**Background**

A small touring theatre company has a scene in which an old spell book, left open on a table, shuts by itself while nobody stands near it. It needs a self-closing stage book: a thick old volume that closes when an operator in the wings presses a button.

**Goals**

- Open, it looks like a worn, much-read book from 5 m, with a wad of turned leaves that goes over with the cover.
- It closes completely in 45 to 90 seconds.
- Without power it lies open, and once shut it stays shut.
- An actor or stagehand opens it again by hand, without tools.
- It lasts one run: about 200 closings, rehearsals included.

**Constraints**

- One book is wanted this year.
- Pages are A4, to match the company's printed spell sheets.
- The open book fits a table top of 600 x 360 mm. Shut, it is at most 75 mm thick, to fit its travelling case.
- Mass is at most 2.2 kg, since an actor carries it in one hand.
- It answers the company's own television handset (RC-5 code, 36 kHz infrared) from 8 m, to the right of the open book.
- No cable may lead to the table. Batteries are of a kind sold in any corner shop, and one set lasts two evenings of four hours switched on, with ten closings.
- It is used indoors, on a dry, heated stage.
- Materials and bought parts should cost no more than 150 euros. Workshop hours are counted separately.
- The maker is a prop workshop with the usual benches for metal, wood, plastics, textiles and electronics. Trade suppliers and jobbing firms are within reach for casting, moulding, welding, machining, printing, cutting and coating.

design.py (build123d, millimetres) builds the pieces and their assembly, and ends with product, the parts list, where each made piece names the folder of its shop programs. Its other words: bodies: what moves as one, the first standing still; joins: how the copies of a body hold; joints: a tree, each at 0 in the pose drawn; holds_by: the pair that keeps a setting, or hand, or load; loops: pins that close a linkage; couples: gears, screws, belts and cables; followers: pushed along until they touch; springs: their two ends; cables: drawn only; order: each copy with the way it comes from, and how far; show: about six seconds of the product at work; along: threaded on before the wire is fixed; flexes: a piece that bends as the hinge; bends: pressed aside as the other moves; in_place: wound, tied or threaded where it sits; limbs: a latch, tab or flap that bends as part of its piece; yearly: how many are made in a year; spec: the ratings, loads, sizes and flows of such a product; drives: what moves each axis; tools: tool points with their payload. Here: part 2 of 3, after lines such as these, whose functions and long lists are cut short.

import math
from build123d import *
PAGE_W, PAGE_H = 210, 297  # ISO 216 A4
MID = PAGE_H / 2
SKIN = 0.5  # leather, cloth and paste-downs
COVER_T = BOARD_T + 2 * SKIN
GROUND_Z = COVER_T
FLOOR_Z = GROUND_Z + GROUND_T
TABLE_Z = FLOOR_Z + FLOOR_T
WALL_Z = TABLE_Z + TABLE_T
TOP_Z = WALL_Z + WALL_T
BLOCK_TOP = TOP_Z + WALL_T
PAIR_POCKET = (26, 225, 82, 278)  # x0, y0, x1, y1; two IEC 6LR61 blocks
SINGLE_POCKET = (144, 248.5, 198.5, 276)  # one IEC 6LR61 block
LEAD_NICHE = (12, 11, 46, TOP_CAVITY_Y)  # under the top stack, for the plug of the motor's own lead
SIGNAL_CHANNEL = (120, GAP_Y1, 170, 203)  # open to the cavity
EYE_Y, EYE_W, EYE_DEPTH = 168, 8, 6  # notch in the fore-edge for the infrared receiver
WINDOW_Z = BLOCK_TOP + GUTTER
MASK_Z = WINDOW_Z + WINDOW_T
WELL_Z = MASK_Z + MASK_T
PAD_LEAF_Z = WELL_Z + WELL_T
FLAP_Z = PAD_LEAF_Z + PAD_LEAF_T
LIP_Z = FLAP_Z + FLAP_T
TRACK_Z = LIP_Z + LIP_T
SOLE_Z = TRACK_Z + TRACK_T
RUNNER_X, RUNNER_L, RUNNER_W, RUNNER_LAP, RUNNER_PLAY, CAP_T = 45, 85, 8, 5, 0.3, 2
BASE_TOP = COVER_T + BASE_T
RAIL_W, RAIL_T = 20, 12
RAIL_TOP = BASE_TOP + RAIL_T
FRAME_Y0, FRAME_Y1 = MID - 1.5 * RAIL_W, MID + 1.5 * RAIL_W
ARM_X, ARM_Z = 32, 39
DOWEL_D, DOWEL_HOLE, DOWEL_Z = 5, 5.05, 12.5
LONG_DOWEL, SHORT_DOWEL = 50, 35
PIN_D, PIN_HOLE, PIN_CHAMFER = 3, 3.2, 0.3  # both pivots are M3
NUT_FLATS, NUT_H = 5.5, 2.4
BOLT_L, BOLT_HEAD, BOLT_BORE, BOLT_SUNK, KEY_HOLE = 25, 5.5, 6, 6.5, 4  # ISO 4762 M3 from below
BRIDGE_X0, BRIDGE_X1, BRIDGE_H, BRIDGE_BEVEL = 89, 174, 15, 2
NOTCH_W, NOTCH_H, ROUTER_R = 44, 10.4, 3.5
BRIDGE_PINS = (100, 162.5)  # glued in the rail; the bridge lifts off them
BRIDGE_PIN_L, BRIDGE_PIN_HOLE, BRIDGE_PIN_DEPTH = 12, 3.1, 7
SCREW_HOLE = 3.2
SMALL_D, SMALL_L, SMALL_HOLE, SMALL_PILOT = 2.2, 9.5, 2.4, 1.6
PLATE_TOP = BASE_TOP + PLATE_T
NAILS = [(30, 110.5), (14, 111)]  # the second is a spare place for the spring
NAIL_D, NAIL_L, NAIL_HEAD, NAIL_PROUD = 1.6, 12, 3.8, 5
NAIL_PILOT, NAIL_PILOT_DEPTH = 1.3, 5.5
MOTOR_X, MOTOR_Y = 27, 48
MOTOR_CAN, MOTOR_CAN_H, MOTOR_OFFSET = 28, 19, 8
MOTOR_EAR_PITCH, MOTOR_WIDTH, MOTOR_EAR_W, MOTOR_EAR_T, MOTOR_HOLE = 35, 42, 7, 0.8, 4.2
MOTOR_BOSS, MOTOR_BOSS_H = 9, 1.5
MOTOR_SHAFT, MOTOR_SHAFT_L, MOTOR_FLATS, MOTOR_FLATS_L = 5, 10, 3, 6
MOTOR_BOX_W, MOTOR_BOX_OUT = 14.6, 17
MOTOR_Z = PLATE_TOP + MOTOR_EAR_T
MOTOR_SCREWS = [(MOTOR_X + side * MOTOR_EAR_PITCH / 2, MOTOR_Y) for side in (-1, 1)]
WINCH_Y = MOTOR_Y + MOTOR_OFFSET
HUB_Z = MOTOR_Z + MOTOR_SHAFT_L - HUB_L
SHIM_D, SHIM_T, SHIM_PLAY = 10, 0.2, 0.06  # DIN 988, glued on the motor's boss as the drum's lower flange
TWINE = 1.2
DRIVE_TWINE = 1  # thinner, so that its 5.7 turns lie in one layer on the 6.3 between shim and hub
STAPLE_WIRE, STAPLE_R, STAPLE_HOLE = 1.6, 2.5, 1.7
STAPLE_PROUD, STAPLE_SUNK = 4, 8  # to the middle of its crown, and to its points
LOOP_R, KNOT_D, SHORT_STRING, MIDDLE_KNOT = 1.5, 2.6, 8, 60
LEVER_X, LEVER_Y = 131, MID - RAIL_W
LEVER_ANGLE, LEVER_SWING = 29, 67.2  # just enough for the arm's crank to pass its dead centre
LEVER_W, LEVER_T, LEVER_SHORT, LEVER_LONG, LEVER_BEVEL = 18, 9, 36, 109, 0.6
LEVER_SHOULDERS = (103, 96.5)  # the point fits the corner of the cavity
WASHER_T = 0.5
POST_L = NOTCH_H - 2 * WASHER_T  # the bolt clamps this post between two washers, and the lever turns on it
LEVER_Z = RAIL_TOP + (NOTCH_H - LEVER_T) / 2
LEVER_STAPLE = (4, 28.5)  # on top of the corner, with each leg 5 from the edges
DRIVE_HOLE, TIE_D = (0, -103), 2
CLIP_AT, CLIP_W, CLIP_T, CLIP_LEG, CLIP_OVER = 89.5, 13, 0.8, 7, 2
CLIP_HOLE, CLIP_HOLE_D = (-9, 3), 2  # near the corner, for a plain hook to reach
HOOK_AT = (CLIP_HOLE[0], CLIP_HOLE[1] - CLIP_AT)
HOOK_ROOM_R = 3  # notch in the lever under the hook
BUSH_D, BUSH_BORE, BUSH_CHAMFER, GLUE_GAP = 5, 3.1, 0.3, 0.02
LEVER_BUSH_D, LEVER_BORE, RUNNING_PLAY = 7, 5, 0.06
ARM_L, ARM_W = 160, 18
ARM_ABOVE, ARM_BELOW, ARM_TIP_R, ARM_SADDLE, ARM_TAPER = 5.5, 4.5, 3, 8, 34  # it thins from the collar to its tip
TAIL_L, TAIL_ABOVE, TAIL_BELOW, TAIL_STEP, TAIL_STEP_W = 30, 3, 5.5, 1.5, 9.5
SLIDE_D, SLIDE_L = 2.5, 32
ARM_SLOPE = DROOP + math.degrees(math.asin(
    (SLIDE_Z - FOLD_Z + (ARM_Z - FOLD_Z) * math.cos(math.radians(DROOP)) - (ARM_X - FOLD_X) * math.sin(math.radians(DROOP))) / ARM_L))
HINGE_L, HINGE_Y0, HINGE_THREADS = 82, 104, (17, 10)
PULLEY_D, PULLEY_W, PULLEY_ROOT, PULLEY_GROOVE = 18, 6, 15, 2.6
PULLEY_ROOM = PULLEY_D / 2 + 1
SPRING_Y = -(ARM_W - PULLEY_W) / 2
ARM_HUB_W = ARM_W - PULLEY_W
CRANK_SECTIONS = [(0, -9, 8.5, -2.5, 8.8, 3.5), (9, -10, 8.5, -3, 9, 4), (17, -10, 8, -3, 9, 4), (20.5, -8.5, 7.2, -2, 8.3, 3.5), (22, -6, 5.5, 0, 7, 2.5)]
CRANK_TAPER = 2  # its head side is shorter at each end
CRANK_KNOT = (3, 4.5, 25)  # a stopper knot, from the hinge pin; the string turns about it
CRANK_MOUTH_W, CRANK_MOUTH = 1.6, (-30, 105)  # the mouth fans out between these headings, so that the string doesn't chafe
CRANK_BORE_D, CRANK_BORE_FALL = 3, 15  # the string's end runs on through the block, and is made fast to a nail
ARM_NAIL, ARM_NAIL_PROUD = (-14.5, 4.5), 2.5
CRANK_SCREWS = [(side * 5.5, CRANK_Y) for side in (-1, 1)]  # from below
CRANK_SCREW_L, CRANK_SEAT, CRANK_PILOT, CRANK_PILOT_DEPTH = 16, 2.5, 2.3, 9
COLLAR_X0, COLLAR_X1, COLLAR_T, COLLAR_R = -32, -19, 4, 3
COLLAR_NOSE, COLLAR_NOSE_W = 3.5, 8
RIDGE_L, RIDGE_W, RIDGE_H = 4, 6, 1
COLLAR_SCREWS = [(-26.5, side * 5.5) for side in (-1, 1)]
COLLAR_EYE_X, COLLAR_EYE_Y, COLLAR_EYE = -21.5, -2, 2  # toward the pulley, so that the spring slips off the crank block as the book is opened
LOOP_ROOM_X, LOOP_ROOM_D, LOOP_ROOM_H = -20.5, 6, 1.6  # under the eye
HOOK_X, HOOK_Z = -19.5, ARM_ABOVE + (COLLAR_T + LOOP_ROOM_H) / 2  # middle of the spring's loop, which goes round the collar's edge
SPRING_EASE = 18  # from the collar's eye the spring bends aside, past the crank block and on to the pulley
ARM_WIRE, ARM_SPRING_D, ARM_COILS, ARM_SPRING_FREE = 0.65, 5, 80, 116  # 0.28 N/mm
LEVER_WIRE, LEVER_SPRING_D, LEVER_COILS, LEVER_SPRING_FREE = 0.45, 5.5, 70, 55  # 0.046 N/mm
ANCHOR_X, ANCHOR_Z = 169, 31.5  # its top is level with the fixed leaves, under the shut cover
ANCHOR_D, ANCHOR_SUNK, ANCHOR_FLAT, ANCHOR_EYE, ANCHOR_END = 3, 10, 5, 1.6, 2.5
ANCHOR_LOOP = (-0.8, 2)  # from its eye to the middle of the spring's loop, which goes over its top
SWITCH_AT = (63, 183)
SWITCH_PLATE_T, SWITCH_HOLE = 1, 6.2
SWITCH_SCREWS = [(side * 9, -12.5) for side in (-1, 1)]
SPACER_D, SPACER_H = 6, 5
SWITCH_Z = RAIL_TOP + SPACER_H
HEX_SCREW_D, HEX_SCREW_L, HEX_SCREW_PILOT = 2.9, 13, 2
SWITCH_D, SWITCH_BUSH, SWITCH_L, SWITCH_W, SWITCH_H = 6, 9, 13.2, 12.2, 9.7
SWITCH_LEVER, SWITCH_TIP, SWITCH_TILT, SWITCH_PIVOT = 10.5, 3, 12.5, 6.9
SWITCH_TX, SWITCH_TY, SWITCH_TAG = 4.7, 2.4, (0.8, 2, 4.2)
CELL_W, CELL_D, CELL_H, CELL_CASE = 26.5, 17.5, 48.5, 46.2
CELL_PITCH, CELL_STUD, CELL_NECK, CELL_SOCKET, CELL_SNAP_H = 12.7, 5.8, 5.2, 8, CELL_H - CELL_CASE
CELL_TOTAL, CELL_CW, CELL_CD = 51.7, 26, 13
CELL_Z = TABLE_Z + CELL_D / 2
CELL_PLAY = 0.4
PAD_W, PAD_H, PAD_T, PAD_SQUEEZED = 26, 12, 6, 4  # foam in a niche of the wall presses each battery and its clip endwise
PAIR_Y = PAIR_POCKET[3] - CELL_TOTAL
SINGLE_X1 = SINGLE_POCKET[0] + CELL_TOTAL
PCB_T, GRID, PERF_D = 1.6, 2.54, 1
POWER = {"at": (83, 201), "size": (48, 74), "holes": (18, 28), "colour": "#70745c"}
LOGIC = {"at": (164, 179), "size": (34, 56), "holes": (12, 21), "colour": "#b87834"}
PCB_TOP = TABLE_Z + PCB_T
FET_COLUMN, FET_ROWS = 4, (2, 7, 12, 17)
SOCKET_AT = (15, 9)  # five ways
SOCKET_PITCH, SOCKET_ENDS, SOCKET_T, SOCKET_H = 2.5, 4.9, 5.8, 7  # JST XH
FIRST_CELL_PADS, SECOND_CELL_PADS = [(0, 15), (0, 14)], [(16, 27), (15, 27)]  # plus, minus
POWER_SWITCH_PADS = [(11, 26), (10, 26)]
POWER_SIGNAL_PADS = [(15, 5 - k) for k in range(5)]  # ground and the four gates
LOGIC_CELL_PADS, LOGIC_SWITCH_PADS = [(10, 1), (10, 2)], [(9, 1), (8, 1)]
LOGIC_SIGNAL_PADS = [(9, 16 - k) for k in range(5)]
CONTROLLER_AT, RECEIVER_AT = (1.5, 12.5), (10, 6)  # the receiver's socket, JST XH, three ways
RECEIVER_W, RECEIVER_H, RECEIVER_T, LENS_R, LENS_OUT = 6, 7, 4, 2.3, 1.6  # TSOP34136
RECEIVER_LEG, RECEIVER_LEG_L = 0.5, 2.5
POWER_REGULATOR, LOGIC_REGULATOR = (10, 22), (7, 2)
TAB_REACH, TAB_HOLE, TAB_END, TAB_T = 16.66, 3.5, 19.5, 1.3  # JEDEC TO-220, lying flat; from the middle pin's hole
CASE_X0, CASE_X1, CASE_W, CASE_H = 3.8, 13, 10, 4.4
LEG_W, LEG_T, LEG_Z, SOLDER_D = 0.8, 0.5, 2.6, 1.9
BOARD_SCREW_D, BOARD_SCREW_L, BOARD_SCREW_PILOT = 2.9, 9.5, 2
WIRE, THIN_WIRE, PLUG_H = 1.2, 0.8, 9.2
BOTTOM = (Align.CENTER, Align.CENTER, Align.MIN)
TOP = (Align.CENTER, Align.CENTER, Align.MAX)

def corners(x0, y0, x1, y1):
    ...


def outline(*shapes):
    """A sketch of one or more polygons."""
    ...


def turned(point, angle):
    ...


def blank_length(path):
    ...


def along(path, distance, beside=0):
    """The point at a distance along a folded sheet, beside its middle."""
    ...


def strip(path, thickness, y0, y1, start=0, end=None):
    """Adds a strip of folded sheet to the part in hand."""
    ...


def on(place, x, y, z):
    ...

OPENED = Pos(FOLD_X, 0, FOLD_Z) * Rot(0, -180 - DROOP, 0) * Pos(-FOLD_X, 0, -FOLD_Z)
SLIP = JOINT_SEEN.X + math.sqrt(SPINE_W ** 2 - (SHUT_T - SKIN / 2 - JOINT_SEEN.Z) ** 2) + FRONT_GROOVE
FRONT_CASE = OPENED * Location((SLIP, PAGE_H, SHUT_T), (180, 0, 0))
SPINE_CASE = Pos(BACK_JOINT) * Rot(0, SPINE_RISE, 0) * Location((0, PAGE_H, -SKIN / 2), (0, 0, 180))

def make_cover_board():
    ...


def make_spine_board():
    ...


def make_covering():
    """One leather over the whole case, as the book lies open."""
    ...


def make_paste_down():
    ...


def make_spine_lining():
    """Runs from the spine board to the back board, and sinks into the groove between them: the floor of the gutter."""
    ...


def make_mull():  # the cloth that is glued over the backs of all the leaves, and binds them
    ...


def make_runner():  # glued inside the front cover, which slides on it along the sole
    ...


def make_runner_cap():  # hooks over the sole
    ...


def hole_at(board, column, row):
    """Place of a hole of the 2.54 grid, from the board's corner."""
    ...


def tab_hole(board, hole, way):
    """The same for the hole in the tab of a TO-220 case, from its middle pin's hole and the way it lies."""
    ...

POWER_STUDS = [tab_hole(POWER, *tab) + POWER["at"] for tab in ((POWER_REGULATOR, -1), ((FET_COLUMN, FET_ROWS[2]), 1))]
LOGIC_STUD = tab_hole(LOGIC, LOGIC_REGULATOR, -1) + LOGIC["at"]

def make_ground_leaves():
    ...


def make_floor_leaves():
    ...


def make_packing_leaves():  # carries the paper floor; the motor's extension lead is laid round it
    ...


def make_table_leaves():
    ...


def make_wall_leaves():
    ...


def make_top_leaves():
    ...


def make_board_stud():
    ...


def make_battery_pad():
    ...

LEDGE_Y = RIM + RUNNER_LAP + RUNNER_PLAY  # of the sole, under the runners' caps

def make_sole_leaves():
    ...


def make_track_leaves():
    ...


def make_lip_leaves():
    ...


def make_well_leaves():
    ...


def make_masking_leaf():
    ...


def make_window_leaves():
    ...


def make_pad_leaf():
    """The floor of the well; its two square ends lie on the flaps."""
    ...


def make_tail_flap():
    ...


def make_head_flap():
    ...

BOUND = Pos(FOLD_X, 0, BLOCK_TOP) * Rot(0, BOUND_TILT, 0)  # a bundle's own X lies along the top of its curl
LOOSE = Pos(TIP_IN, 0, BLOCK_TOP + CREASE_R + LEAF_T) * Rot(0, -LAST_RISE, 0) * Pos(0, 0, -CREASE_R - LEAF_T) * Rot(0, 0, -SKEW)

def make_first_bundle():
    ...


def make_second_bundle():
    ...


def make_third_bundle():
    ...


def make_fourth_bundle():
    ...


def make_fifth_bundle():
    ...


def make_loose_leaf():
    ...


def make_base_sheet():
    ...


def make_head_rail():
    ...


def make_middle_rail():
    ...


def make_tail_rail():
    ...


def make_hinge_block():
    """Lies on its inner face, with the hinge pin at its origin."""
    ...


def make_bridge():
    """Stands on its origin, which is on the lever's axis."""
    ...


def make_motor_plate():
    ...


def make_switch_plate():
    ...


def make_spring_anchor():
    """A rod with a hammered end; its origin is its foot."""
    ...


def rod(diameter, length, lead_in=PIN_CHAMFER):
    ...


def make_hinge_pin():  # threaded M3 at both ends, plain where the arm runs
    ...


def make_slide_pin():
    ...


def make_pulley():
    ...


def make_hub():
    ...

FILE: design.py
def make_staple():
    """Has its origin in the middle of its crown; its legs stand along Y."""
    foot = -STAPLE_PROUD - STAPLE_SUNK
    with BuildPart() as staple:
        with BuildLine(Plane.YZ):
            Line((-STAPLE_R, foot), (-STAPLE_R, -STAPLE_R))
            ThreePointArc((-STAPLE_R, -STAPLE_R), (0, 0), (STAPLE_R, -STAPLE_R))
            Line((STAPLE_R, -STAPLE_R), (STAPLE_R, foot))
        with BuildSketch(Plane.XY.offset(foot)):
            with Locations((0, -STAPLE_R)):
                Circle(STAPLE_WIRE / 2)
        sweep()
    return staple.part


def staple_holes(at, z):
    return [(at[0], at[1] + side * STAPLE_R, z) for side in (-1, 1)]


def make_lever():
    half = LEVER_W / 2
    with BuildPart() as lever:
        with BuildSketch() as plan:
            add(outline([(-half, LEVER_SHORT), (-half, -LEVER_SHOULDERS[0]), (1, -LEVER_LONG), (half, -LEVER_SHOULDERS[1]), (half, LEVER_SHORT)]))
            fillet(plan.vertices().group_by(Axis.Y)[0], 3)
        extrude(amount=LEVER_T)
        chamfer(lever.faces().sort_by(Axis.Z)[-1].edges(), LEVER_BEVEL)
        with Locations((*HOOK_AT, LEVER_T)):
            Hole(HOOK_ROOM_R, HOOK_ROOM_R)
        Hole(LEVER_BUSH_D / 2)
        with Locations(DRIVE_HOLE):
            Hole(TIE_D / 2)
        with Locations(*staple_holes(LEVER_STAPLE, LEVER_T)):
            Hole(STAPLE_HOLE / 2, STAPLE_SUNK)
    return lever.part


CLIP_PATH = [(-LEVER_W / 2 - CLIP_OVER, CLIP_T / 2, 0), ((LEVER_W + CLIP_T) / 2, CLIP_T / 2, 1.5 * CLIP_T), ((LEVER_W + CLIP_T) / 2, -CLIP_LEG, 0)]


def make_lever_plate():
    with BuildPart() as plate:
        strip(CLIP_PATH, CLIP_T, -CLIP_W / 2, CLIP_W / 2)
        with Locations(CLIP_HOLE):
            Hole(CLIP_HOLE_D / 2)
    return plate.part


def bush(bore, outside, length):
    with BuildPart() as sleeve:
        Cylinder(outside / 2, length, align=BOTTOM)
        chamfer(sleeve.edges().filter_by(GeomType.CIRCLE).sort_by(Axis.Z)[-1], BUSH_CHAMFER)
        Hole(bore / 2)
    return sleeve.part


def make_lever_post():
    return bush(BUSH_BORE, LEVER_BORE - RUNNING_PLAY, POST_L)


def make_lever_bush():
    return bush(LEVER_BORE, LEVER_BUSH_D - 2 * GLUE_GAP, LEVER_T)


def make_arm_bush():
    return bush(BUSH_BORE, BUSH_D - 2 * GLUE_GAP, ARM_HUB_W)


def level(x, z):
    """A point of the arm's tail, which lies level when the book is open."""
    return turned((x, z), -ARM_SLOPE)


COLLAR_PILOT_DEPTH = SMALL_L - COLLAR_T + 0.5
ARM_NAIL_PILOT_DEPTH = NAIL_L - ARM_NAIL_PROUD - 1.5


def pulley_room():
    with BuildSketch(Plane.XZ.offset(ARM_W / 2)) as room:
        Circle(PULLEY_ROOM)
    return room.sketch


def tail_step():
    """The tail is lower on the side where the spring passes over it."""
    with BuildSketch(Plane.XZ.offset(ARM_W / 2)) as step:
        add(outline([level(x, z) for x, z in corners(PULLEY_ROOM, TAIL_ABOVE - TAIL_STEP, TAIL_L + 2 * ROUTER_R, TAIL_ABOVE + 3 * ROUTER_R)]))
        fillet(step.vertices(), ROUTER_R)
    return step.sketch


def make_arm():
    knee, root = level(2 * ARM_SADDLE, TAIL_ABOVE), level(0, -TAIL_BELOW)
    with BuildPart() as arm:
        with BuildSketch(Plane.XZ) as profile:
            add(outline([(-ARM_L, -ARM_TIP_R), (-ARM_SADDLE, -ARM_BELOW), root, level(TAIL_L, -TAIL_BELOW),
                         level(TAIL_L, TAIL_ABOVE), knee, (ARM_SADDLE, ARM_ABOVE), (-ARM_TAPER, ARM_ABOVE), (-ARM_L, ARM_TIP_R)]))
            for corner in (knee, (-ARM_SADDLE, -ARM_BELOW)):
                fillet(profile.vertices().sort_by_distance((*corner, 0))[0], 2 * ROUTER_R)
            with Locations((-ARM_L, 0)):
                Circle(ARM_TIP_R)
                Circle(SLIDE_D / 2, mode=Mode.SUBTRACT)
            Circle(BUSH_D / 2, mode=Mode.SUBTRACT)
        extrude(amount=ARM_W / 2, both=True)
        extrude(pulley_room(), amount=-PULLEY_W, mode=Mode.SUBTRACT)
        extrude(tail_step(), amount=-TAIL_STEP_W, mode=Mode.SUBTRACT)
        with Locations(*[Location((x, y, -CRANK_SEAT - ARM_ABOVE), (180, 0, 0)) for x, y in CRANK_SCREWS]):
            CounterBoreHole(PIN_HOLE / 2, BOLT_BORE / 2, ARM_ABOVE)
        with Locations(*[(x, y, ARM_ABOVE) for x, y in COLLAR_SCREWS]):
            Hole(SMALL_PILOT / 2, COLLAR_PILOT_DEPTH)
        with Locations((*ARM_NAIL, ARM_ABOVE)):
            Hole(NAIL_PILOT / 2, ARM_NAIL_PILOT_DEPTH)
    return arm.part


def make_collar():
    """Has its origin on the arm's top face, above the hinge pin."""
    with BuildPart() as collar:
        with BuildSketch() as plan:
            half = [(COLLAR_X1, ARM_W / 2), (COLLAR_X0 + COLLAR_NOSE, ARM_W / 2), (COLLAR_X0, COLLAR_NOSE_W / 2)]
            add(outline(half + [(x, -y) for x, y in reversed(half)]))
            fillet(plan.vertices(), COLLAR_R)
            with Locations(*COLLAR_SCREWS):
                Circle(SMALL_HOLE / 2, mode=Mode.SUBTRACT)
            with Locations((COLLAR_EYE_X, COLLAR_EYE_Y)):
                Circle(COLLAR_EYE / 2, mode=Mode.SUBTRACT)
        extrude(amount=COLLAR_T)
        with BuildSketch(Plane.XY.offset(COLLAR_T)):
            add(outline(corners(COLLAR_X0, -RIDGE_W / 2, COLLAR_X0 + RIDGE_L, RIDGE_W / 2)))
        extrude(amount=RIDGE_H)
        with Locations(Location((LOOP_ROOM_X, COLLAR_EYE_Y, 0), (180, 0, 0))):
            Hole(LOOP_ROOM_D / 2, LOOP_ROOM_H)
    return collar.part


# ---- Places of the moving parts with the book open

ON_ARM = Location((ARM_X, MID, ARM_Z), (0, -ARM_SLOPE, 0))
ON_LEVER = Location((LEVER_X, LEVER_Y, LEVER_Z), (0, 0, LEVER_ANGLE))
ARM_SPRING = on(ON_ARM, HOOK_X, COLLAR_EYE_Y, HOOK_Z), Vector(ANCHOR_X + ANCHOR_LOOP[0], MID + SPRING_Y, ANCHOR_Z + ANCHOR_LOOP[1])
LEVER_SPRING = on(ON_LEVER, *HOOK_AT, LEVER_T + CLIP_T / 2), Vector(*NAILS[0], PLATE_TOP + 2.5)
LEVER_SPRING_L = round((LEVER_SPRING[1] - LEVER_SPRING[0]).length + NAIL_D / 2 + LEVER_WIRE, 1)
LINK = on(ON_ARM, *CRANK_KNOT), on(ON_LEVER, *LEVER_STAPLE, LEVER_T + STAPLE_PROUD)
LINK_WAY, LINK_L = (LINK[1] - LINK[0]).normalized(), (LINK[1] - LINK[0]).length - SHORT_STRING
LINK_KNOT = LINK[0] + LINK_WAY * SHORT_STRING
BORE_WAY = on(Rot(0, -CRANK_BORE_FALL, 0), -1, 0, 0)


def make_crank_block():
    """The lump, painted like the pages, that holds the link string off the hinge pin. It has its origin on the arm's top face, above the pin."""
    knot = Vector(CRANK_KNOT) - (0, 0, ARM_ABOVE)
    with BuildPart() as block:
        for z, x0, x1, y0, y1, radius in CRANK_SECTIONS:
            with BuildSketch(Plane.XY.offset(z)) as plan:
                add(outline([(x0, y0), (x1, y0), (x1 - CRANK_TAPER / 2, y1), (x0 + CRANK_TAPER, y1)]))
                fillet(plan.vertices(), radius)
        loft()
        with Locations(knot):
            Sphere(CRANK_BORE_D / 2, rotation=(0, 90 - CRANK_BORE_FALL, 0), mode=Mode.SUBTRACT)
        with Locations(Plane(knot, z_dir=BORE_WAY)):
            Cylinder(CRANK_BORE_D / 2, ARM_W, align=BOTTOM, mode=Mode.SUBTRACT)
        with BuildSketch(Plane(knot, x_dir=(1, 0, 0), z_dir=(0, -1, 0))):
            add(outline([(0, 0), *(turned((ARM_W, 0), heading) for heading in (CRANK_MOUTH[0], sum(CRANK_MOUTH) / 2, CRANK_MOUTH[1]))]))
            offset(amount=CRANK_MOUTH_W / 2)
        extrude(amount=CRANK_MOUTH_W / 2, both=True, mode=Mode.SUBTRACT)
        with Locations(*[Location((x, y, 0), (180, 0, 0)) for x, y in CRANK_SCREWS]):
            Hole(CRANK_PILOT / 2, CRANK_PILOT_DEPTH)
    return block.part


def make_crank_string():
    """Lies along Z, from its stopper knot in the crank block."""
    with BuildPart() as string:
        Cylinder(TWINE / 2 - 0.05, SHORT_STRING, align=BOTTOM)
        Sphere(KNOT_D / 2)
    return string.part


def make_link_string():
    """Lies along Z, from its knot round the short string to the loop round the staple's crown."""
    with BuildPart() as string:
        Cylinder(TWINE / 2 - 0.05, LINK_L - LOOP_R, align=BOTTOM)
        with Locations((0, 0, LINK_L)):
            Torus(LOOP_R, TWINE / 2, rotation=(0, 90, 0))
        with Locations((0, 0, 0), (0, 0, MIDDLE_KNOT)):
            Sphere(KNOT_D / 2)
        Cylinder(TWINE / 2 - 0.05, KNOT_D, align=TOP, mode=Mode.SUBTRACT)
    return string.part


def ring(bore, outside, height):
    with BuildPart() as part:
        Cylinder(outside / 2, height, align=BOTTOM)
        Hole(bore / 2)
    return part.part


def over_pulley():
    """The arm spring's middle line, from the hinge pin: up from the collar, round the pulley's groove and down to the anchor."""
    radius = (PULLEY_ROOT + ARM_SPRING_D) / 2
    ends = [Vector(end.X - ARM_X, end.Z - ARM_Z) for end in ARM_SPRING]
    a, b = (end.normalized().rotate(Axis.Z, side * math.degrees(math.acos(radius / end.length))) for end, side in zip(ends, (-1, 1)))
    corner = (a + b) * radius / (1 + a.dot(b))
    return [(ends[0].X, ends[0].Y, 0), (corner.X, corner.Y, radius), (ends[1].X, ends[1].Y, 0)]


def make_arm_spring():
    """As it lies on the pulley with the book open; it lifts off once the arm has risen 20 degrees."""
    path, radius = over_pulley(), (ARM_SPRING_D - ARM_WIRE) / 2
    length, quarters, swerve = blank_length(path), 4 * ARM_COILS, SPRING_Y - COLLAR_EYE_Y

    def spot(distance, angle, out=radius):
        eased = math.radians(90 * min(max(distance - radius, 0) / (SPRING_EASE - radius), 1))
        yaw = math.atan(swerve * math.cos(eased) * math.pi / 2 / (SPRING_EASE - radius))
        aside, beside = turned((out, 0), angle)
        middle = along(path, distance - aside * math.sin(yaw), beside)
        return Vector(middle.X, swerve * (math.sin(eased) - 1) + aside * math.cos(yaw), middle.Y)

    def loop(end, rim):
        centre = spot(end, 0, 0)
        return [centre + (spot(rim, 0, 0) - centre).rotate(Axis.Y, angle) for angle in (-320, -160, 0)]

    first, last = loop(0, radius), loop(length, length - radius)
    coils = [spot(radius + (length - 2 * radius) * k / quarters, 90 * k) for k in range(quarters + 1)]
    with BuildPart() as spring:
        with BuildLine():
            arc = start = ThreePointArc(*first)
            for point in [*coils, *reversed(last)]:
                arc = TangentArc(arc @ 1, point, tangent=arc % 1)
        with BuildSketch(Plane(start @ 0, z_dir=start % 0)):
            Circle(ARM_WIRE / 2)
        sweep()
    return spring.part


def make_lever_spring():
    return ring(LEVER_SPRING_D - 2 * LEVER_WIRE, LEVER_SPRING_D, LEVER_SPRING_L)


def hooked(ends, tilt):
    """The place of a spring or string between its seats, tilted about its axis."""
    way = ends[1] - ends[0]
    return Location(Plane(ends[0], x_dir=way.cross(Axis.Z.direction), z_dir=way)) * Rot(0, 0, tilt)


# ---- Circuit boards

def bare_board(board, tabs):
    """The laminate, with a hole under the tab of each TO-220 case; tabs: its middle pin's hole, and the way it lies."""
    with BuildPart() as laminate:
        Box(*board["size"], PCB_T, align=Align.MIN)
        with Locations(*[tab_hole(board, *tab) for tab in tabs]):
            Hole(TAB_HOLE / 2)
    return laminate.part


def make_power_board():
    return bare_board(POWER, [(POWER_REGULATOR, -1), *(((FET_COLUMN, row), 1) for row in FET_ROWS)])


def make_logic_board():
    return bare_board(LOGIC, [(LOGIC_REGULATOR, -1)])


# ---- Bought parts

def make_motor():
    with BuildPart() as motor:
        with Locations((0, -MOTOR_OFFSET, -MOTOR_CAN_H)):
            Cylinder(MOTOR_CAN / 2, MOTOR_CAN_H, align=BOTTOM)
        fillet(motor.edges().group_by(Axis.Z)[0], 0.8)
        with BuildSketch(Plane.XY.offset(-MOTOR_EAR_T)):
            with Locations((0, -MOTOR_OFFSET)):
                SlotOverall(MOTOR_WIDTH, MOTOR_EAR_W)
        extrude(amount=MOTOR_EAR_T)
        with BuildSketch():  # the four staked lugs and the ends of the gear pins
            with Locations((0, -MOTOR_OFFSET)):
                with PolarLocations(MOTOR_CAN / 2 - 1.5, 4, 45):
                    Rectangle(1.6, 3.2)
                with Locations((0, 0), (4.5, -4), (9, 6.5)):
                    Circle(0.9)
        extrude(amount=-0.4, mode=Mode.SUBTRACT)
        Cylinder(MOTOR_BOSS / 2, MOTOR_BOSS_H, align=BOTTOM)
        with Locations((-MOTOR_EAR_PITCH / 2, -MOTOR_OFFSET, 0), (MOTOR_EAR_PITCH / 2, -MOTOR_OFFSET, 0)):
            Cylinder(MOTOR_HOLE / 2, 4 * MOTOR_EAR_T, mode=Mode.SUBTRACT)
        Cylinder(MOTOR_SHAFT / 2 + 0.05, 12, mode=Mode.SUBTRACT)
    return motor.part


def make_motor_cover():
    with BuildPart() as cover:
        with Locations((0, -MOTOR_OFFSET - MOTOR_BOX_OUT, -MOTOR_CAN_H + 1)):
            Box(MOTOR_BOX_W, MOTOR_BOX_OUT, MOTOR_CAN_H - 1, align=(Align.CENTER, Align.MIN, Align.MIN))
        fillet(cover.edges().filter_by(Axis.Z), 1)
        with Locations((0, -MOTOR_OFFSET, -MOTOR_CAN_H / 2)):
            Cylinder(MOTOR_CAN / 2, MOTOR_CAN_H, mode=Mode.SUBTRACT)
    return cover.part


def make_motor_shaft():
    with BuildPart() as shaft:
        with Locations((0, 0, -5.5)):
            Cylinder(MOTOR_SHAFT / 2, MOTOR_SHAFT_L + 5.5, align=BOTTOM)
        with Locations(*[(0, side * (MOTOR_FLATS + MOTOR_SHAFT) / 2, MOTOR_SHAFT_L) for side in (-1, 1)]):
            Box(MOTOR_SHAFT, MOTOR_SHAFT, MOTOR_FLATS_L, align=TOP, mode=Mode.SUBTRACT)
    return shaft.part


def make_battery():
    with BuildPart() as battery:
        Box(CELL_W, CELL_D, CELL_CASE, align=BOTTOM)
        fillet(battery.edges().filter_by(Axis.Z), 2.2)
        chamfer(battery.faces().sort_by(Axis.Z)[-1].edges(), 0.5)
        chamfer(battery.faces().sort_by(Axis.Z)[0].edges(), 0.5)
    return battery.part


def stud():
    """A battery's snap stud; it stands on its origin."""
    with BuildPart() as part:
        Cylinder(CELL_NECK / 2, CELL_SNAP_H, align=BOTTOM)
        with Locations((0, 0, CELL_SNAP_H)):
            Cylinder(CELL_STUD / 2, CELL_SNAP_H / 2, align=TOP)
    return part.part


def snap_socket():
    """Its mate, with a lip that springs over the stud's head."""
    with BuildPart() as part:
        with BuildSketch():
            RegularPolygon(CELL_SOCKET / 2, 6)
        extrude(amount=CELL_SNAP_H)
        Cylinder(CELL_STUD / 2, CELL_SNAP_H / 2, align=BOTTOM, mode=Mode.SUBTRACT)
        Hole(CELL_NECK / 2)
    return part.part

def make_battery_terminals():
    with BuildPart() as terminals:
        for side, contact in ((1, stud()), (-1, snap_socket())):
            with Locations((side * CELL_PITCH / 2, 0, CELL_CASE)):
                add(contact)
    return terminals.part


def make_battery_clip():
    with BuildPart() as clip:
        with Locations((0, 0, CELL_H)):
            Box(CELL_CW, CELL_CD, CELL_TOTAL - CELL_H, align=BOTTOM)
        fillet(clip.edges().filter_by(Axis.Z), 4)
        fillet(clip.faces().sort_by(Axis.Z)[-1].edges(), 1.2)
        for side, contact in ((-1, stud()), (1, snap_socket())):
            with Locations(Location((side * CELL_PITCH / 2, 0, CELL_H), (180, 0, 0))):
                add(contact)
    return clip.part


def make_switch_bush():
    with BuildPart() as switch:
        Box(SWITCH_L, SWITCH_W, 0.6, align=TOP)
        Cylinder(SWITCH_D / 2, SWITCH_BUSH, align=BOTTOM)
        chamfer(switch.edges().group_by(Axis.Z)[-1], 0.4)
        with Locations((0, 0, SWITCH_PIVOT - 2.4)):
            Cylinder(2.2, SWITCH_BUSH, align=BOTTOM, mode=Mode.SUBTRACT)
    return switch.part


def make_switch_case():
    with BuildPart() as case:
        with Locations((0, 0, -0.6)):
            Box(SWITCH_L - 0.4, SWITCH_W - 0.4, SWITCH_H - 0.6, align=TOP)
        chamfer(case.edges().group_by(Axis.Z)[0], 0.5)
    return case.part


def make_switch_lever():
    reach = SWITCH_BUSH - SWITCH_PIVOT + SWITCH_LEVER - SWITCH_TIP / 2
    with BuildPart() as lever:
        with Locations(Location((0, 0, SWITCH_PIVOT), (0, -SWITCH_TILT, 0))):
            Sphere(2.15)
            Cone(1, SWITCH_TIP / 2, reach, align=BOTTOM)
            with Locations((0, 0, reach)):
                Sphere(SWITCH_TIP / 2)
    return lever.part


def make_switch_terminals():
    with BuildPart() as terminals:
        with Locations((0, 0, -SWITCH_H)):
            with GridLocations(SWITCH_TX, 2 * SWITCH_TY, 3, 2):
                Box(*SWITCH_TAG, align=TOP)
    return terminals.part


def nut(thread, across_flats, height):
    with BuildPart() as part:
        with BuildSketch():
            RegularPolygon(across_flats / 2, 6, major_radius=False)
        extrude(amount=height)
        with BuildPart(mode=Mode.INTERSECT):
            Cylinder(0.6 * across_flats, height, align=BOTTOM)
            chamfer(edges().filter_by(GeomType.CIRCLE), 0.1 * across_flats)
        Hole(thread / 2)
    return part.part


def screw(profile, recess_z, recess_w, hexagon=0):
    """A screw from its half section, with a cross recess; hexagon is the width over a six-sided head."""
    with BuildPart() as part:
        with BuildSketch(Plane.XZ):
            add(outline(profile))
        revolve(axis=Axis.Z)
        if hexagon:
            with BuildSketch():
                RegularPolygon(hexagon / 2, 6, major_radius=False)
            extrude(amount=recess_z)
        with Locations((0, 0, recess_z)):
            for angle in (0, 90):
                Box(recess_w, recess_w / 4, recess_w / 3, rotation=(0, 0, angle), align=TOP, mode=Mode.SUBTRACT)
    return part.part


def pointed(diameter, length):
    return [(0, -length), (0.1 * diameter, -length), (diameter / 2, 0.8 * diameter - length)]


def make_small_screw():
    return screw([*pointed(SMALL_D, SMALL_L), (SMALL_D / 2, 0), (2.1, 0), (2.1, 1.05), (1.4, 1.8), (0, 1.8)], 1.8, 2.4)


def pan_screw(length):
    return screw([*pointed(BOARD_SCREW_D, length), (BOARD_SCREW_D / 2, 0), (2.75, 0), (2.75, 1.4), (1.8, 2.4), (0, 2.4)], 2.4, 3)


def make_plate_screw():
    return screw([*pointed(HEX_SCREW_D, HEX_SCREW_L), (HEX_SCREW_D / 2, 0), (3.7, 0), (3.7, 0.6), (0, 0.6)], 2.6, 3.8, 6)


def cap_screw(length):
    with BuildPart() as bolt:
        Cylinder(BOLT_HEAD / 2, PIN_D, align=BOTTOM)
        Cylinder(PIN_D / 2, length, align=TOP)
        chamfer([bolt.edges().sort_by(Axis.Z)[end] for end in (0, -1)], PIN_CHAMFER)
        with BuildSketch(Plane.XY.offset(PIN_D)):
            RegularPolygon(1.25, 6, major_radius=False)
        extrude(amount=-1.6, mode=Mode.SUBTRACT)
    return bolt.part


def make_lock_nut():
    with BuildPart() as lock_nut:
        add(nut(PIN_D, NUT_FLATS, NUT_H))
        Cylinder(2.6, 4, align=BOTTOM)
        fillet(lock_nut.edges().sort_by(Axis.Z)[-1], 0.4)
        Hole(PIN_D / 2)
    return lock_nut.part


def make_nail():
    """Its origin is the top of its head."""
    with BuildPart() as part:
        with BuildSketch(Plane.XZ):
            add(outline([*pointed(NAIL_D, NAIL_L), (NAIL_D / 2, -0.7), (NAIL_HEAD / 2, -0.5), (NAIL_HEAD / 2, 0), (0, 0)]))
        revolve(axis=Axis.Z)
    return part.part


def make_power_case():
    with BuildPart() as case:
        extrude(outline(corners(CASE_X0, -CASE_W / 2, CASE_X1, CASE_W / 2)), amount=CASE_H)
        chamfer(case.faces().sort_by(Axis.Z)[-1].edges(), 0.3)
    return case.part


def make_power_tab():
    with BuildPart() as tab:
        extrude(outline(corners(CASE_X1, -CASE_W / 2, TAB_END, CASE_W / 2)), amount=TAB_T)
        with Locations((TAB_REACH, 0)):
            Hole(TAB_HOLE / 2)
    return tab.part


def make_power_leg():
    with BuildPart() as leg:
        strip([(0, 0, 0), (0, LEG_Z, 1), (CASE_X0, LEG_Z, 0)], LEG_T, -LEG_W / 2, LEG_W / 2)
        Cone(SOLDER_D / 2, LEG_W * 0.7, LEG_T, align=BOTTOM)  # its solder joint
    return leg.part


def xh_socket(ways):
    span = (ways - 1) * SOCKET_PITCH
    with BuildPart() as socket:
        Box(SOCKET_T, span + SOCKET_ENDS, SOCKET_H, align=BOTTOM)
        with Locations((0, 0, 1.5)):
            Box(4.2, span + 3.3, SOCKET_H, align=BOTTOM, mode=Mode.SUBTRACT)
        with Locations(*[(2.5, side * span / 2, 3) for side in (-1, 1)]):  # keyways
            Box(1, 1.2, 5, align=BOTTOM, mode=Mode.SUBTRACT)
    return socket.part


def xh_plug(ways):
    span = (ways - 1) * SOCKET_PITCH
    with BuildPart() as plug:
        with Locations((0, 0, 1.5)):
            Box(4.1, span + 3.2, PLUG_H - 1.5, align=BOTTOM)
        with Locations(*[(2.3, side * span / 2, 3.1) for side in (-1, 1)]):  # keys
            Box(0.8, 1, PLUG_H - 3.1, align=BOTTOM)
    return plug.part


def make_receiver():
    """Stands on its origin, with its back there, and looks along X."""
    with BuildPart() as receiver:
        Box(RECEIVER_T, RECEIVER_W, RECEIVER_H, align=(Align.MIN, Align.CENTER, Align.MIN))
        with Locations((RECEIVER_T + LENS_OUT - LENS_R, 0, RECEIVER_H - RECEIVER_W / 2)):
            Sphere(LENS_R, rotation=(0, 90, 0))
        with Locations(*[(RECEIVER_T / 4, y, 0) for y in (-GRID, 0, GRID)]):
            Box(RECEIVER_LEG, RECEIVER_LEG, RECEIVER_LEG_L, align=TOP)
    return receiver.part


# ---- Places

def across(x, y, z):
    """For a part that stands on its origin and lies along +Y."""
    return Location((x, y, z), (-90, 0, 0))


def pad(board, hole, z=PCB_TOP):
    x, y = hole_at(board, *hole)
    return (board["at"][0] + x, board["at"][1] + y, z)


RUNNERS = [OPENED * Pos(SLIP + RUNNER_X, y, SOLE_Z - RUNNER_PLAY) for y in (LEDGE_Y + RUNNER_PLAY, PAGE_H - LEDGE_Y - RUNNER_PLAY - RUNNER_W)]
CAPS = [place * Pos(0, y, -CAP_T) for place, y in zip(RUNNERS, (-RUNNER_LAP, 0))]
MOTOR = Location((MOTOR_X, WINCH_Y, MOTOR_Z))
SWITCH = Location((*SWITCH_AT, SWITCH_Z))
SOCKET = Location(pad(POWER, SOCKET_AT))
LEAD_SOCKET = Location(Plane((34, LEAD_NICHE[1] + SOCKET_T / 2 + 0.5, GROUND_Z + 2 * SOCKET_PITCH + SOCKET_ENDS / 2), x_dir=(0, 1, 0), z_dir=(-1, 0, 0)))
RECEIVER = Location((PAGE_W - EYE_DEPTH, EYE_Y, WALL_Z))
RECEIVER_SOCKET = Location(pad(LOGIC, RECEIVER_AT))
FETS = [Location(pad(POWER, (FET_COLUMN, row))) for row in FET_ROWS]
REGULATORS = [Location(pad(*where), (0, 0, 180)) for where in ((POWER, POWER_REGULATOR), (LOGIC, LOGIC_REGULATOR))]
LEGS = [Pos(0, y, 0) for y in (-GRID, 0, GRID)]
PAIR_XS = [PAIR_POCKET[0] + CELL_PLAY + CELL_W / 2 + k * (CELL_W + CELL_PLAY) for k in range(2)]
SINGLE_Y, PAD_Z = (SINGLE_POCKET[1] + SINGLE_POCKET[3]) / 2, (TABLE_Z + TOP_Z) / 2
CELLS = [*(across(x, PAIR_Y, CELL_Z) for x in PAIR_XS), Location((SINGLE_POCKET[0], SINGLE_Y, CELL_Z), (0, 90, -90))]
PADS = [*(across(x, PAIR_Y - PAD_SQUEEZED, PAD_Z) for x in PAIR_XS), Location((SINGLE_X1 + PAD_SQUEEZED, SINGLE_Y, PAD_Z), (0, -90, 90))]
STUDS = [*POWER_STUDS, LOGIC_STUD]
SLIDE_AT = on(ON_ARM, -ARM_L, 0, 0)

if __name__ == "__main__":
    board, paste_down, runner, cap = make_cover_board(), make_paste_down(), make_runner(), make_runner_cap()
    block, case, tab, leg = make_hinge_block(), make_power_case(), make_power_tab(), make_power_leg()
    battery, terminals, clip = make_battery(), make_battery_terminals(), make_battery_clip()
    small_screw, plate_screw, crank_screw = make_small_screw(), make_plate_screw(), pan_screw(CRANK_SCREW_L)
    lock_nut, nail, bridge_pin = make_lock_nut(), make_nail(), rod(PIN_D, BRIDGE_PIN_L)
    washer, ear_washer, spacer = ring(PIN_HOLE, 7, WASHER_T), ring(2.7, 6, WASHER_T), ring(SCREW_HOLE, SPACER_D, SPACER_H)
    board_stud, board_screw, battery_pad, five_socket, five_plug = make_board_stud(), pan_screw(BOARD_SCREW_L), make_battery_pad(), xh_socket(5), xh_plug(5)
    assembly = Compound(children=[
        Location() * make_covering(),  # Covering-1
        Pos(0, 0, SKIN) * board,  # Cover board-1
        FRONT_CASE * Pos(0, 0, SKIN) * board,  # Cover board-2
        SPINE_CASE * Pos(0, 0, SKIN) * make_spine_board(),  # Spine board-1
        Pos(0, 0, COVER_T - SKIN) * paste_down,  # Paste-down-1
        FRONT_CASE * Pos(0, 0, COVER_T - SKIN) * paste_down,  # Paste-down-2
        Location() * make_spine_lining(),  # Spine lining-1
        Location() * make_mull(),  # Mull-1
        *[place * runner for place in RUNNERS],  # Runner
        *[place * cap for place in CAPS],  # Runner cap
        Pos(0, 0, GROUND_Z) * make_ground_leaves(),  # Ground leaves-1
        Pos(0, 0, FLOOR_Z) * make_floor_leaves(),  # Floor leaves-1
        Pos(0, 0, FLOOR_Z) * make_packing_leaves(),  # Packing leaves-1
        Pos(0, 0, TABLE_Z) * make_table_leaves(),  # Table leaves-1
        Pos(0, 0, WALL_Z) * make_wall_leaves(),  # Wall leaves-1
        Pos(0, 0, TOP_Z) * make_top_leaves(),  # Top leaves-1
        OPENED * Pos(0, 0, SOLE_Z) * make_sole_leaves(),  # Sole leaves-1
        OPENED * Pos(0, 0, TRACK_Z) * make_track_leaves(),  # Track leaves-1
        OPENED * Pos(0, 0, LIP_Z) * make_lip_leaves(),  # Lip leaves-1
        OPENED * Pos(0, 0, FLAP_Z) * make_tail_flap(),  # Tail flap-1
        OPENED * Pos(0, 0, FLAP_Z) * make_head_flap(),  # Head flap-1
        OPENED * Pos(0, 0, PAD_LEAF_Z) * make_pad_leaf(),  # Pad leaf-1
        OPENED * Pos(0, 0, WELL_Z) * make_well_leaves(),  # Well leaves-1
        OPENED * Pos(0, 0, MASK_Z) * make_masking_leaf(),  # Masking leaf-1
        OPENED * Pos(0, 0, WINDOW_Z) * make_window_leaves(),  # Window leaves-1
        BOUND * make_first_bundle(),  # First bundle-1
        BOUND * make_second_bundle(),  # Second bundle-1
        BOUND * make_third_bundle(),  # Third bundle-1
        BOUND * make_fourth_bundle(),  # Fourth bundle-1
        BOUND * make_fifth_bundle(),  # Fifth bundle-1
        LOOSE * make_loose_leaf(),  # Loose leaf-1
        Pos(0, 0, COVER_T) * make_base_sheet(),  # Base sheet-1
        Pos(0, MID, BASE_TOP) * make_head_rail(),  # Head rail-1
        Pos(0, MID, BASE_TOP) * make_middle_rail(),  # Middle rail-1
        Pos(0, MID, BASE_TOP) * make_tail_rail(),  # Tail rail-1
        *[Pos(ARM_X, MID, ARM_Z) * Rot(0, 0, angle) * Rot(90, 0, 0) * Pos(0, 0, RAIL_W / 2) * block for angle in (0, 180)],  # Hinge block
        Pos(0, 0, BASE_TOP) * make_motor_plate(),  # Motor plate-1
        across(ARM_X, MID - RAIL_W / 2 - 1.5 - LONG_DOWEL, DOWEL_Z) * rod(DOWEL_D, LONG_DOWEL, 0.5),  # Long dowel-1
        across(ARM_X, MID + RAIL_W / 2 + 1.5, DOWEL_Z) * rod(DOWEL_D, SHORT_DOWEL, 0.5),  # Short dowel-1
        *[Pos(x, y, PLATE_TOP + NAIL_PROUD) * nail for x, y in NAILS],  # Nail
        ON_ARM * Pos(*ARM_NAIL, ARM_ABOVE + ARM_NAIL_PROUD) * nail,  # Nail-3
        Pos(ANCHOR_X, MID + SPRING_Y, RAIL_TOP - ANCHOR_SUNK) * make_spring_anchor(),  # Spring anchor-1
        Pos(LEVER_X, LEVER_Y, RAIL_TOP) * make_bridge(),  # Bridge-1
        *[Pos(x, LEVER_Y, RAIL_TOP - BRIDGE_PIN_L / 2) * bridge_pin for x in BRIDGE_PINS],  # Bridge pin
        Location((LEVER_X, LEVER_Y, BASE_TOP + BOLT_SUNK), (180, 0, 0)) * cap_screw(BOLT_L),  # Pivot bolt-1
        Pos(LEVER_X, LEVER_Y, RAIL_TOP + BRIDGE_H) * lock_nut,  # Lock nut-1
        *[Pos(LEVER_X, LEVER_Y, z) * washer for z in (RAIL_TOP, RAIL_TOP + WASHER_T + POST_L)],  # Lever washer
        Pos(LEVER_X, LEVER_Y, RAIL_TOP + WASHER_T) * make_lever_post(),  # Lever post-1
        ON_LEVER * make_lever(),  # Lever-1
        ON_LEVER * make_lever_bush(),  # Lever bush-1
        ON_LEVER * Pos(0, -CLIP_AT, LEVER_T) * make_lever_plate(),  # Lever plate-1
        across(ARM_X, HINGE_Y0, ARM_Z) * make_hinge_pin(),  # Hinge pin-1
        across(ARM_X, FRAME_Y0 - NUT_H, ARM_Z) * nut(PIN_D, NUT_FLATS, NUT_H),  # Nut-1
        across(ARM_X, FRAME_Y1, ARM_Z) * lock_nut,  # Lock nut-2
        *[across(ARM_X, y, ARM_Z) * washer for y in (MID - RAIL_W / 2, MID + RAIL_W / 2 - WASHER_T)],  # Thrust washer
        across(ARM_X, MID - ARM_W / 2 - 0.1, ARM_Z) * make_pulley(),  # Pulley-1
        ON_ARM * make_arm(),  # Arm-1
        ON_ARM * across(0, ARM_W / 2 - ARM_HUB_W, 0) * make_arm_bush(),  # Arm bush-1
        ON_ARM * across(-ARM_L, -SLIDE_L / 2, 0) * make_slide_pin(),  # Slide pin-1
        ON_ARM * Pos(0, 0, ARM_ABOVE) * make_crank_block(),  # Crank block-1
        *[ON_ARM * Location((x, y, -CRANK_SEAT), (180, 0, 0)) * crank_screw for x, y in CRANK_SCREWS],  # Crank screw
        ON_LEVER * Pos(*LEVER_STAPLE, LEVER_T + STAPLE_PROUD) * make_staple(),  # Staple-1
        hooked(LINK, 0) * make_crank_string(),  # Crank string-1
        hooked((LINK_KNOT, LINK[1]), 0) * make_link_string(),  # Link string-1
        ON_ARM * Pos(0, 0, ARM_ABOVE) * make_collar(),  # Collar-1
        *[ON_ARM * Pos(x, y, ARM_ABOVE + COLLAR_T) * small_screw for x, y in COLLAR_SCREWS],  # Small screw
        Pos(ARM_X, MID + SPRING_Y, ARM_Z) * make_arm_spring(),  # Arm spring-1
        hooked(LEVER_SPRING, 45) * make_lever_spring(),  # Lever spring-1
        MOTOR * make_motor(),  # Motor-1
        MOTOR * make_motor_cover(),  # Motor lead cover-1
        MOTOR * make_motor_shaft(),  # Motor shaft-1
        Pos(MOTOR_X, WINCH_Y, HUB_Z) * make_hub(),  # Hub-1
        MOTOR * Pos(0, 0, MOTOR_BOSS_H) * ring(MOTOR_SHAFT + SHIM_PLAY, SHIM_D, SHIM_T),  # Shim ring-1
        *[Pos(x, y, MOTOR_Z) * ear_washer for x, y in MOTOR_SCREWS],  # Ear washer
        *[Pos(x, y, MOTOR_Z + WASHER_T) * small_screw for x, y in MOTOR_SCREWS],  # Small screw
        SWITCH * make_switch_plate(),  # Switch plate-1
        *[SWITCH * Pos(x, y, -SPACER_H) * spacer for x, y in SWITCH_SCREWS],  # Spacer
        *[SWITCH * Pos(x, y, SWITCH_PLATE_T) * plate_screw for x, y in SWITCH_SCREWS],  # Plate screw
        SWITCH * make_switch_bush(),  # Switch bush-1
        SWITCH * make_switch_case(),  # Switch case-1
        SWITCH * make_switch_terminals(),  # Switch terminals-1
        SWITCH * make_switch_lever(),  # Switch lever-1
        SWITCH * Pos(0, 0, SWITCH_PLATE_T) * nut(SWITCH_D, 8, 2),  # Switch nut-1
        *[place * battery for place in CELLS],  # Battery
        *[place * terminals for place in CELLS],  # Battery terminals
        *[place * clip for place in CELLS],  # Battery clip
        *[place * battery_pad for place in PADS],  # Battery pad
        *[Pos(at.X, at.Y, GROUND_Z) * board_stud for at in STUDS],  # Board stud
        *[Pos(at.X, at.Y, PCB_TOP + TAB_T) * board_screw for at in STUDS],  # Board screw
        Pos(*POWER["at"], TABLE_Z) * make_power_board(),  # Power board-1
        Pos(*LOGIC["at"], TABLE_Z) * make_logic_board(),  # Logic board-1
        *[place * case for place in FETS],  # Transistor
        *[place * tab for place in FETS],  # Transistor tab
        *[place * pin * leg for place in FETS for pin in LEGS],  # Transistor leg
        REGULATORS[0] * case,  # Power regulator-1
        REGULATORS[0] * tab,  # Power regulator tab-1
        *[REGULATORS[0] * pin * leg for pin in LEGS],  # Power regulator leg
        REGULATORS[1] * case,  # Logic regulator-1
        REGULATORS[1] * tab,  # Logic regulator tab-1
        *[REGULATORS[1] * pin * leg for pin in LEGS],  # Logic regulator leg
        SOCKET * five_socket,  # Motor socket-1
        SOCKET * five_plug,  # Motor plug-1
        LEAD_SOCKET * five_socket,  # Lead socket-1
        LEAD_SOCKET * five_plug,  # Lead plug-1
        RECEIVER * make_receiver(),  # Receiver-1
        RECEIVER_SOCKET * xh_socket(3),  # Receiver socket-1
        RECEIVER_SOCKET * xh_plug(3),  # Receiver plug-1
    ])


# ---- Strings and wires

def cable(d, finish, points, first=None, last=None, bodies=(), between=()):
    """A string or wire through points; first, last and between are its directions, where it does not just run on."""
    spots = [Vector(*p) for p in points]
    ways = [first or spots[1] - spots[0], *(between or (b - a for a, b in zip(spots, spots[2:]))), last or spots[-1] - spots[-2]]
    bodies = [*bodies, *["book"] * (len(spots) - len(bodies))]
    return {"d": d, "finish": finish, "through": [[body, list(p), list(Vector(*way).normalized())] for body, p, way in zip(bodies, spots, ways)]}


def bundle(d, finishes, stations, first, last):
    """Wires side by side; a station is a point of the middle wire and the step from one wire to the next."""
    middle = (len(finishes) - 1) / 2
    return [cable(d, finish, [Vector(*point) + Vector(*step) * (k - middle) for point, step in stations], first, last)
            for k, finish in enumerate(finishes)]


def jumper(d, finish, board, link, *over):
    """A wire link from pad to pad; without points to pass over, it arches straight across."""
    start, end = (Vector(*pad(board, hole)) for hole in link)
    reach, rise = min((end - start).length / 2, 4 * d), Vector(0, 0, 4 * d)
    way = (end - start).normalized() * reach
    arch = [start + way + rise, end - way + rise] if (end - start).length > 12 * d else [(start + end) / 2 + rise]
    return cable(d, finish, [start, *(over or arch), end], UP, DOWN)


def to_pad(finish, points, board, hole, first=None):
    return cable(WIRE, finish, [*points, pad(board, hole)], first, DOWN)


UP, DOWN, LEFT, RIGHT, TAIL, HEAD = (0, 0, 1), (0, 0, -1), (-1, 0, 0), (1, 0, 0), (0, -1, 0), (0, 1, 0)
STRING = "#e4dcc4 cord"
RED, ORANGE, YELLOW, PINK, BLUE, GREEN, WHITE, BLACK = (
    f"{colour} plastic" for colour in ("#b82830", "#d04830", "#d0a030", "#e0a8a8", "#3858a8", "#1c7828", "#dcd0c8", "#181818"))

# The drive string is knotted through the hub and the lever's point, and has half a turn on the shaft with the book open
WINDING_R = (MOTOR_SHAFT + DRIVE_TWINE) / 2
WINCH = Vector(MOTOR_X, WINCH_Y, HUB_Z - DRIVE_TWINE)
DRIVE_TIE = on(ON_LEVER, *DRIVE_HOLE, LEVER_T + TWINE / 2)


def winch_ratio(swing):
    """Turns of the winch for one of the lever, over the first degrees of its swing."""
    tie = on(ON_LEVER * Rot(0, 0, -swing), *DRIVE_HOLE, LEVER_T + TWINE / 2)
    return ((DRIVE_TIE - WINCH).length - (tie - WINCH).length) / WINDING_R / math.radians(swing)


drive_string = cable(DRIVE_TWINE, STRING, [WINCH + (0, WINDING_R, 0.5), WINCH + (-WINDING_R, 0, 0.25), WINCH + (0, -WINDING_R, 0), DRIVE_TIE],
                     LEFT, bodies=["winch"] + ["book"] * 2 + ["lever"], between=[TAIL, DRIVE_TIE - WINCH + (0, WINDING_R, 0)])

# From its stopper knot the link string runs on through the crank block to the nail
link_end = cable(TWINE, STRING, [on(ON_ARM, *point) for point in (
    *(BORE_WAY * distance + CRANK_KNOT for distance in (0, 7, 14)), (ARM_NAIL[0] + 2.5, ARM_NAIL[1] + 1, ARM_ABOVE + 6),
    (ARM_NAIL[0] + NAIL_D, ARM_NAIL[1], ARM_ABOVE + TWINE))], bodies=["arm"] * 5)

# Twine and wires that cross the paper walls lie under the turned leaves in the shut book
ON_TOP = BLOCK_TOP + 0.9
loose_twine = [
    cable(TWINE, STRING, [DRIVE_TIE, (184, 41, 30), (182, 58, 30), (178, 77, 29), (171.5, 92, 28), (172.5, 101, 27), (178, 105, 26)], bodies=["lever"] * 7),
    cable(TWINE, STRING, [DRIVE_TIE, (186, 31, 33), (189, 23, ON_TOP), (192, 18, ON_TOP), (198, 15.5, ON_TOP), (202, 11, ON_TOP)], bodies=["lever"] * 6),
    cable(TWINE, STRING, [LINK_KNOT, (46, 151, 55), (57, 150.5, 52)], bodies=["link"] * 3),
    cable(TWINE, STRING, [(ARM_X, 183, ARM_Z + 2), (30, 189, 38), (31, 198, ON_TOP)]),
    cable(TWINE, STRING, [(ARM_X - 2, 183, ARM_Z), (24, 187, 37), (21, 196, ON_TOP)]),
    cable(1.6, STRING, [(74, 177, 26), (82.5, 189, 29), (91.5, 200, 33), (108, 203, 34), (123, 217, 36), (130, 225, 36), (139, 237, ON_TOP),
                        (159, 245, ON_TOP), (165, 254, 38), (173, 263, 37), (179, 272, 36), (190, 277, ON_TOP), (200, 286, ON_TOP)]),
    cable(1.6, STRING, [(81, 171, 25.8), (84, 185, 28), (91.5, 200, 33)]),
    cable(1.6, STRING, [(112, 195.5, 33), (130, 187, 32), (148, 186, 32), (167, 184.5, 32), (185, 195, 33), (193, 202, 34), (201, 205, ON_TOP),
                        (203, 212, ON_TOP), (206, 218, ON_TOP)]),
    cable(1.6, STRING, [(111, 193, 33), (130, 186, 33), (145, 180, 31), (158, 184, 33), (171, 184, 33), (185, 173, ON_TOP), (196, 167, ON_TOP),
                        (202, 172, ON_TOP), (206, 178, ON_TOP)]),
]

# The motor's own lead is shortened, and plugs into an extension lead in the niche beside it
PHASE_COLOURS = [BLUE, PINK, YELLOW, ORANGE, RED]
motor_tails = bundle(WIRE, PHASE_COLOURS, [
    ((MOTOR_X, MOTOR_Y - MOTOR_BOX_OUT, 11), (0, 0, 1.25)), ((25, 26, 11), (0, 0, 1.3)), ((18.5, 21, 11), (0, 0, 1.7)), ((18, 15.5, 11.5), (0, 0, 2.2)),
    (on(LEAD_SOCKET, 0, 0, PLUG_H), (0, 0, SOCKET_PITCH))], TAIL, RIGHT)

# The extension lead is laid in before the paper floor is glued over it. It goes on up the fore-edge wall,
# over the logic board and the single battery, and down into the plug
motor_leads = bundle(WIRE, PHASE_COLOURS, [
    (LEAD_SOCKET.position, (0, 0, SOCKET_PITCH)), ((38, 17.5, 11), (0, 0, 1.7)), ((38.5, 26, 10), (-0.6, 0.6, 0.9)), ((52, 30.5, 10), (0, 1.25, 0)),
    ((80, 30, 10), (0, 1.25, 0)), ((140, 30, 10), (0, 1.25, 0)), ((168, 31, 10), (-0.3, 1.2, 0)), ((179, 43, 10), (-1.2, 0.3, 0)),
    ((180, 70, 10), (-1.25, 0, 0)), ((180, 95, 10), (-1.25, 0, 0)),
    ((184.5, 114, 11), (-0.5, 0, 1.15)), ((185, 130, 13), (0, 0, 1.25)), ((185, 160, 15), (0, 0, 1.25)), ((185.5, 176, 22), (0.3, -0.5, 1.1)),
    ((191, 190, 27), (1.25, 0, 0)), ((193, 205, 28.5), (1.25, 0, 0)), ((190, 221, 32), (1.2, 0.4, 0)), ((181, 238, 35.5), (1, 0.8, 0)),
    ((168, 252, 35.5), (0.7, 1, 0)), ((150, 260, 35.5), (0, 1.25, 0)), ((132, 254, 35.5), (-0.9, 0.9, 0)), ((123.5, 240, 34), (-1.1, 0, 0.8)),
    (pad(POWER, SOCKET_AT, PCB_TOP + PLUG_H), (0, -SOCKET_PITCH, 0))], RIGHT, DOWN)

receiver_leads = bundle(THIN_WIRE, [WHITE, BLACK, RED], [
    (on(RECEIVER, RECEIVER_T / 4, 0, -RECEIVER_LEG_L), (0, GRID, 0)), ((201.5, 172, 15), (0.9, 0.9, 0)), ((200, 181, 15.5), (1, 0, 0)),
    ((200, 186, 20), (1, 0, 0)), ((199, 192, 26), (0.7, 0.7, 0)), ((195.5, 196.5, 26.5), (0, 1.8, 0)),
    (on(RECEIVER_SOCKET, 0, 0, PLUG_H), (0, SOCKET_PITCH, 0))], LEFT, DOWN)

CLIP_MID = (CELL_H + CELL_TOTAL) / 2
battery_leads = [
    lead for k, finish in enumerate((RED, BLACK)) for lead in (
        to_pad(finish, [on(CELLS[0], 8, -CELL_CD / 2, CLIP_MID + 1.2 * k - 0.6), (60, 275 + 1.2 * k, 32), (76, 275 + 1.2 * k, 32),
                        (89 + k, 271 + k, 31), (95 + 1.3 * k, 260, 28), (92 + k, 248 - k, 24)], POWER, FIRST_CELL_PADS[k], (1, 0, 1)),
        to_pad(finish, [on(CELLS[1], CELL_CW / 2, 1.3 * k, CLIP_MID), (100, 276 - k, 22 - k), (118 - 3 * k, 276 - k, 22 - k)], POWER, SECOND_CELL_PADS[k]),
        to_pad(finish, [(196 - 2 * k, 251, 16), (196 - 2 * k, 238, 16.5), (189 - 2 * k, 220, 21), (187 - 2 * k, 196, 21), (188 - k, 187 + 3 * k, 20.5)],
               LOGIC, LOGIC_CELL_PADS[k]))]


def tag(column, pole):
    return on(SWITCH, column * SWITCH_TX, pole * SWITCH_TY, -SWITCH_H - 2 + column)

switch_wires = [
    to_pad(RED, [tag(-1, -1), (68, 183, 10), (88, 181, 9), (122, 180, 9), (134, 187, 14), (136, 195, 20), (126.5, 210, 26), (116, 223, 29), (110.5, 241, 28),
                 (110.5, 257, 26), (112.5, 266, 23)], POWER, POWER_SWITCH_PADS[0]),
    to_pad(RED, [tag(0, -1), (73, 184, 13), (87, 183, 11), (101, 180, 10.5), (115, 184, 14), (120.5, 196, 21), (114, 214, 27), (108, 231, 28), (109, 254, 26),
                 (110, 265, 23)], POWER, POWER_SWITCH_PADS[1]),
    to_pad(BLACK, [tag(-1, 1), (72, 189, 13), (85, 195, 22), (92, 208, 28), (104, 216, 31), (120, 219, 33), (138, 222, ON_TOP), (154, 218, ON_TOP),
                   (165, 209, 34), (177, 194, 27), (186, 185, 22)], LOGIC, LOGIC_SWITCH_PADS[0]),
    to_pad(BLACK, [tag(0, 1), (77, 186, 15), (93, 195, 22), (109, 210, 29), (122, 217, 33), (138, 214, ON_TOP), (155, 206, ON_TOP), (170, 196, 30),
                   (182, 186, 22)], LOGIC, LOGIC_SWITCH_PADS[1]),
]

CHANNEL_Y, CHANNEL_Z = (SIGNAL_CHANNEL[1] + SIGNAL_CHANNEL[3]) / 2, FLOOR_Z + 2
signal_wires = bundle(THIN_WIRE, [BLACK, GREEN, YELLOW, RED, WHITE], [  # under both boards, and tucked under the head wall between them
    (pad(LOGIC, LOGIC_SIGNAL_PADS[2], TABLE_Z), (0, -GRID, 0)), ((185, 215, CHANNEL_Z), (0, -2.2, 0)), ((176, 204, CHANNEL_Z), (0.7, -0.7, 0)),
    ((165, CHANNEL_Y, CHANNEL_Z), (0, -1, 0)), ((134, CHANNEL_Y, CHANNEL_Z), (0, -1, 0)), ((123, CHANNEL_Y + 0.5, CHANNEL_Z), (-0.2, -0.9, 0.3)),
    ((115, 206, CHANNEL_Z), (-0.7, -0.4, 0.5)), ((119, 211, CHANNEL_Z), (0, -1.8, 0.3)),
    (pad(POWER, POWER_SIGNAL_PADS[2], TABLE_Z), (0, -GRID, 0))], DOWN, UP)

GATE_ARCHES = [((95, 220), (109, 225)), ((96, 231), (110, 233)), ((97, 240), (111, 238)), ((98, 244), (111, 237))]
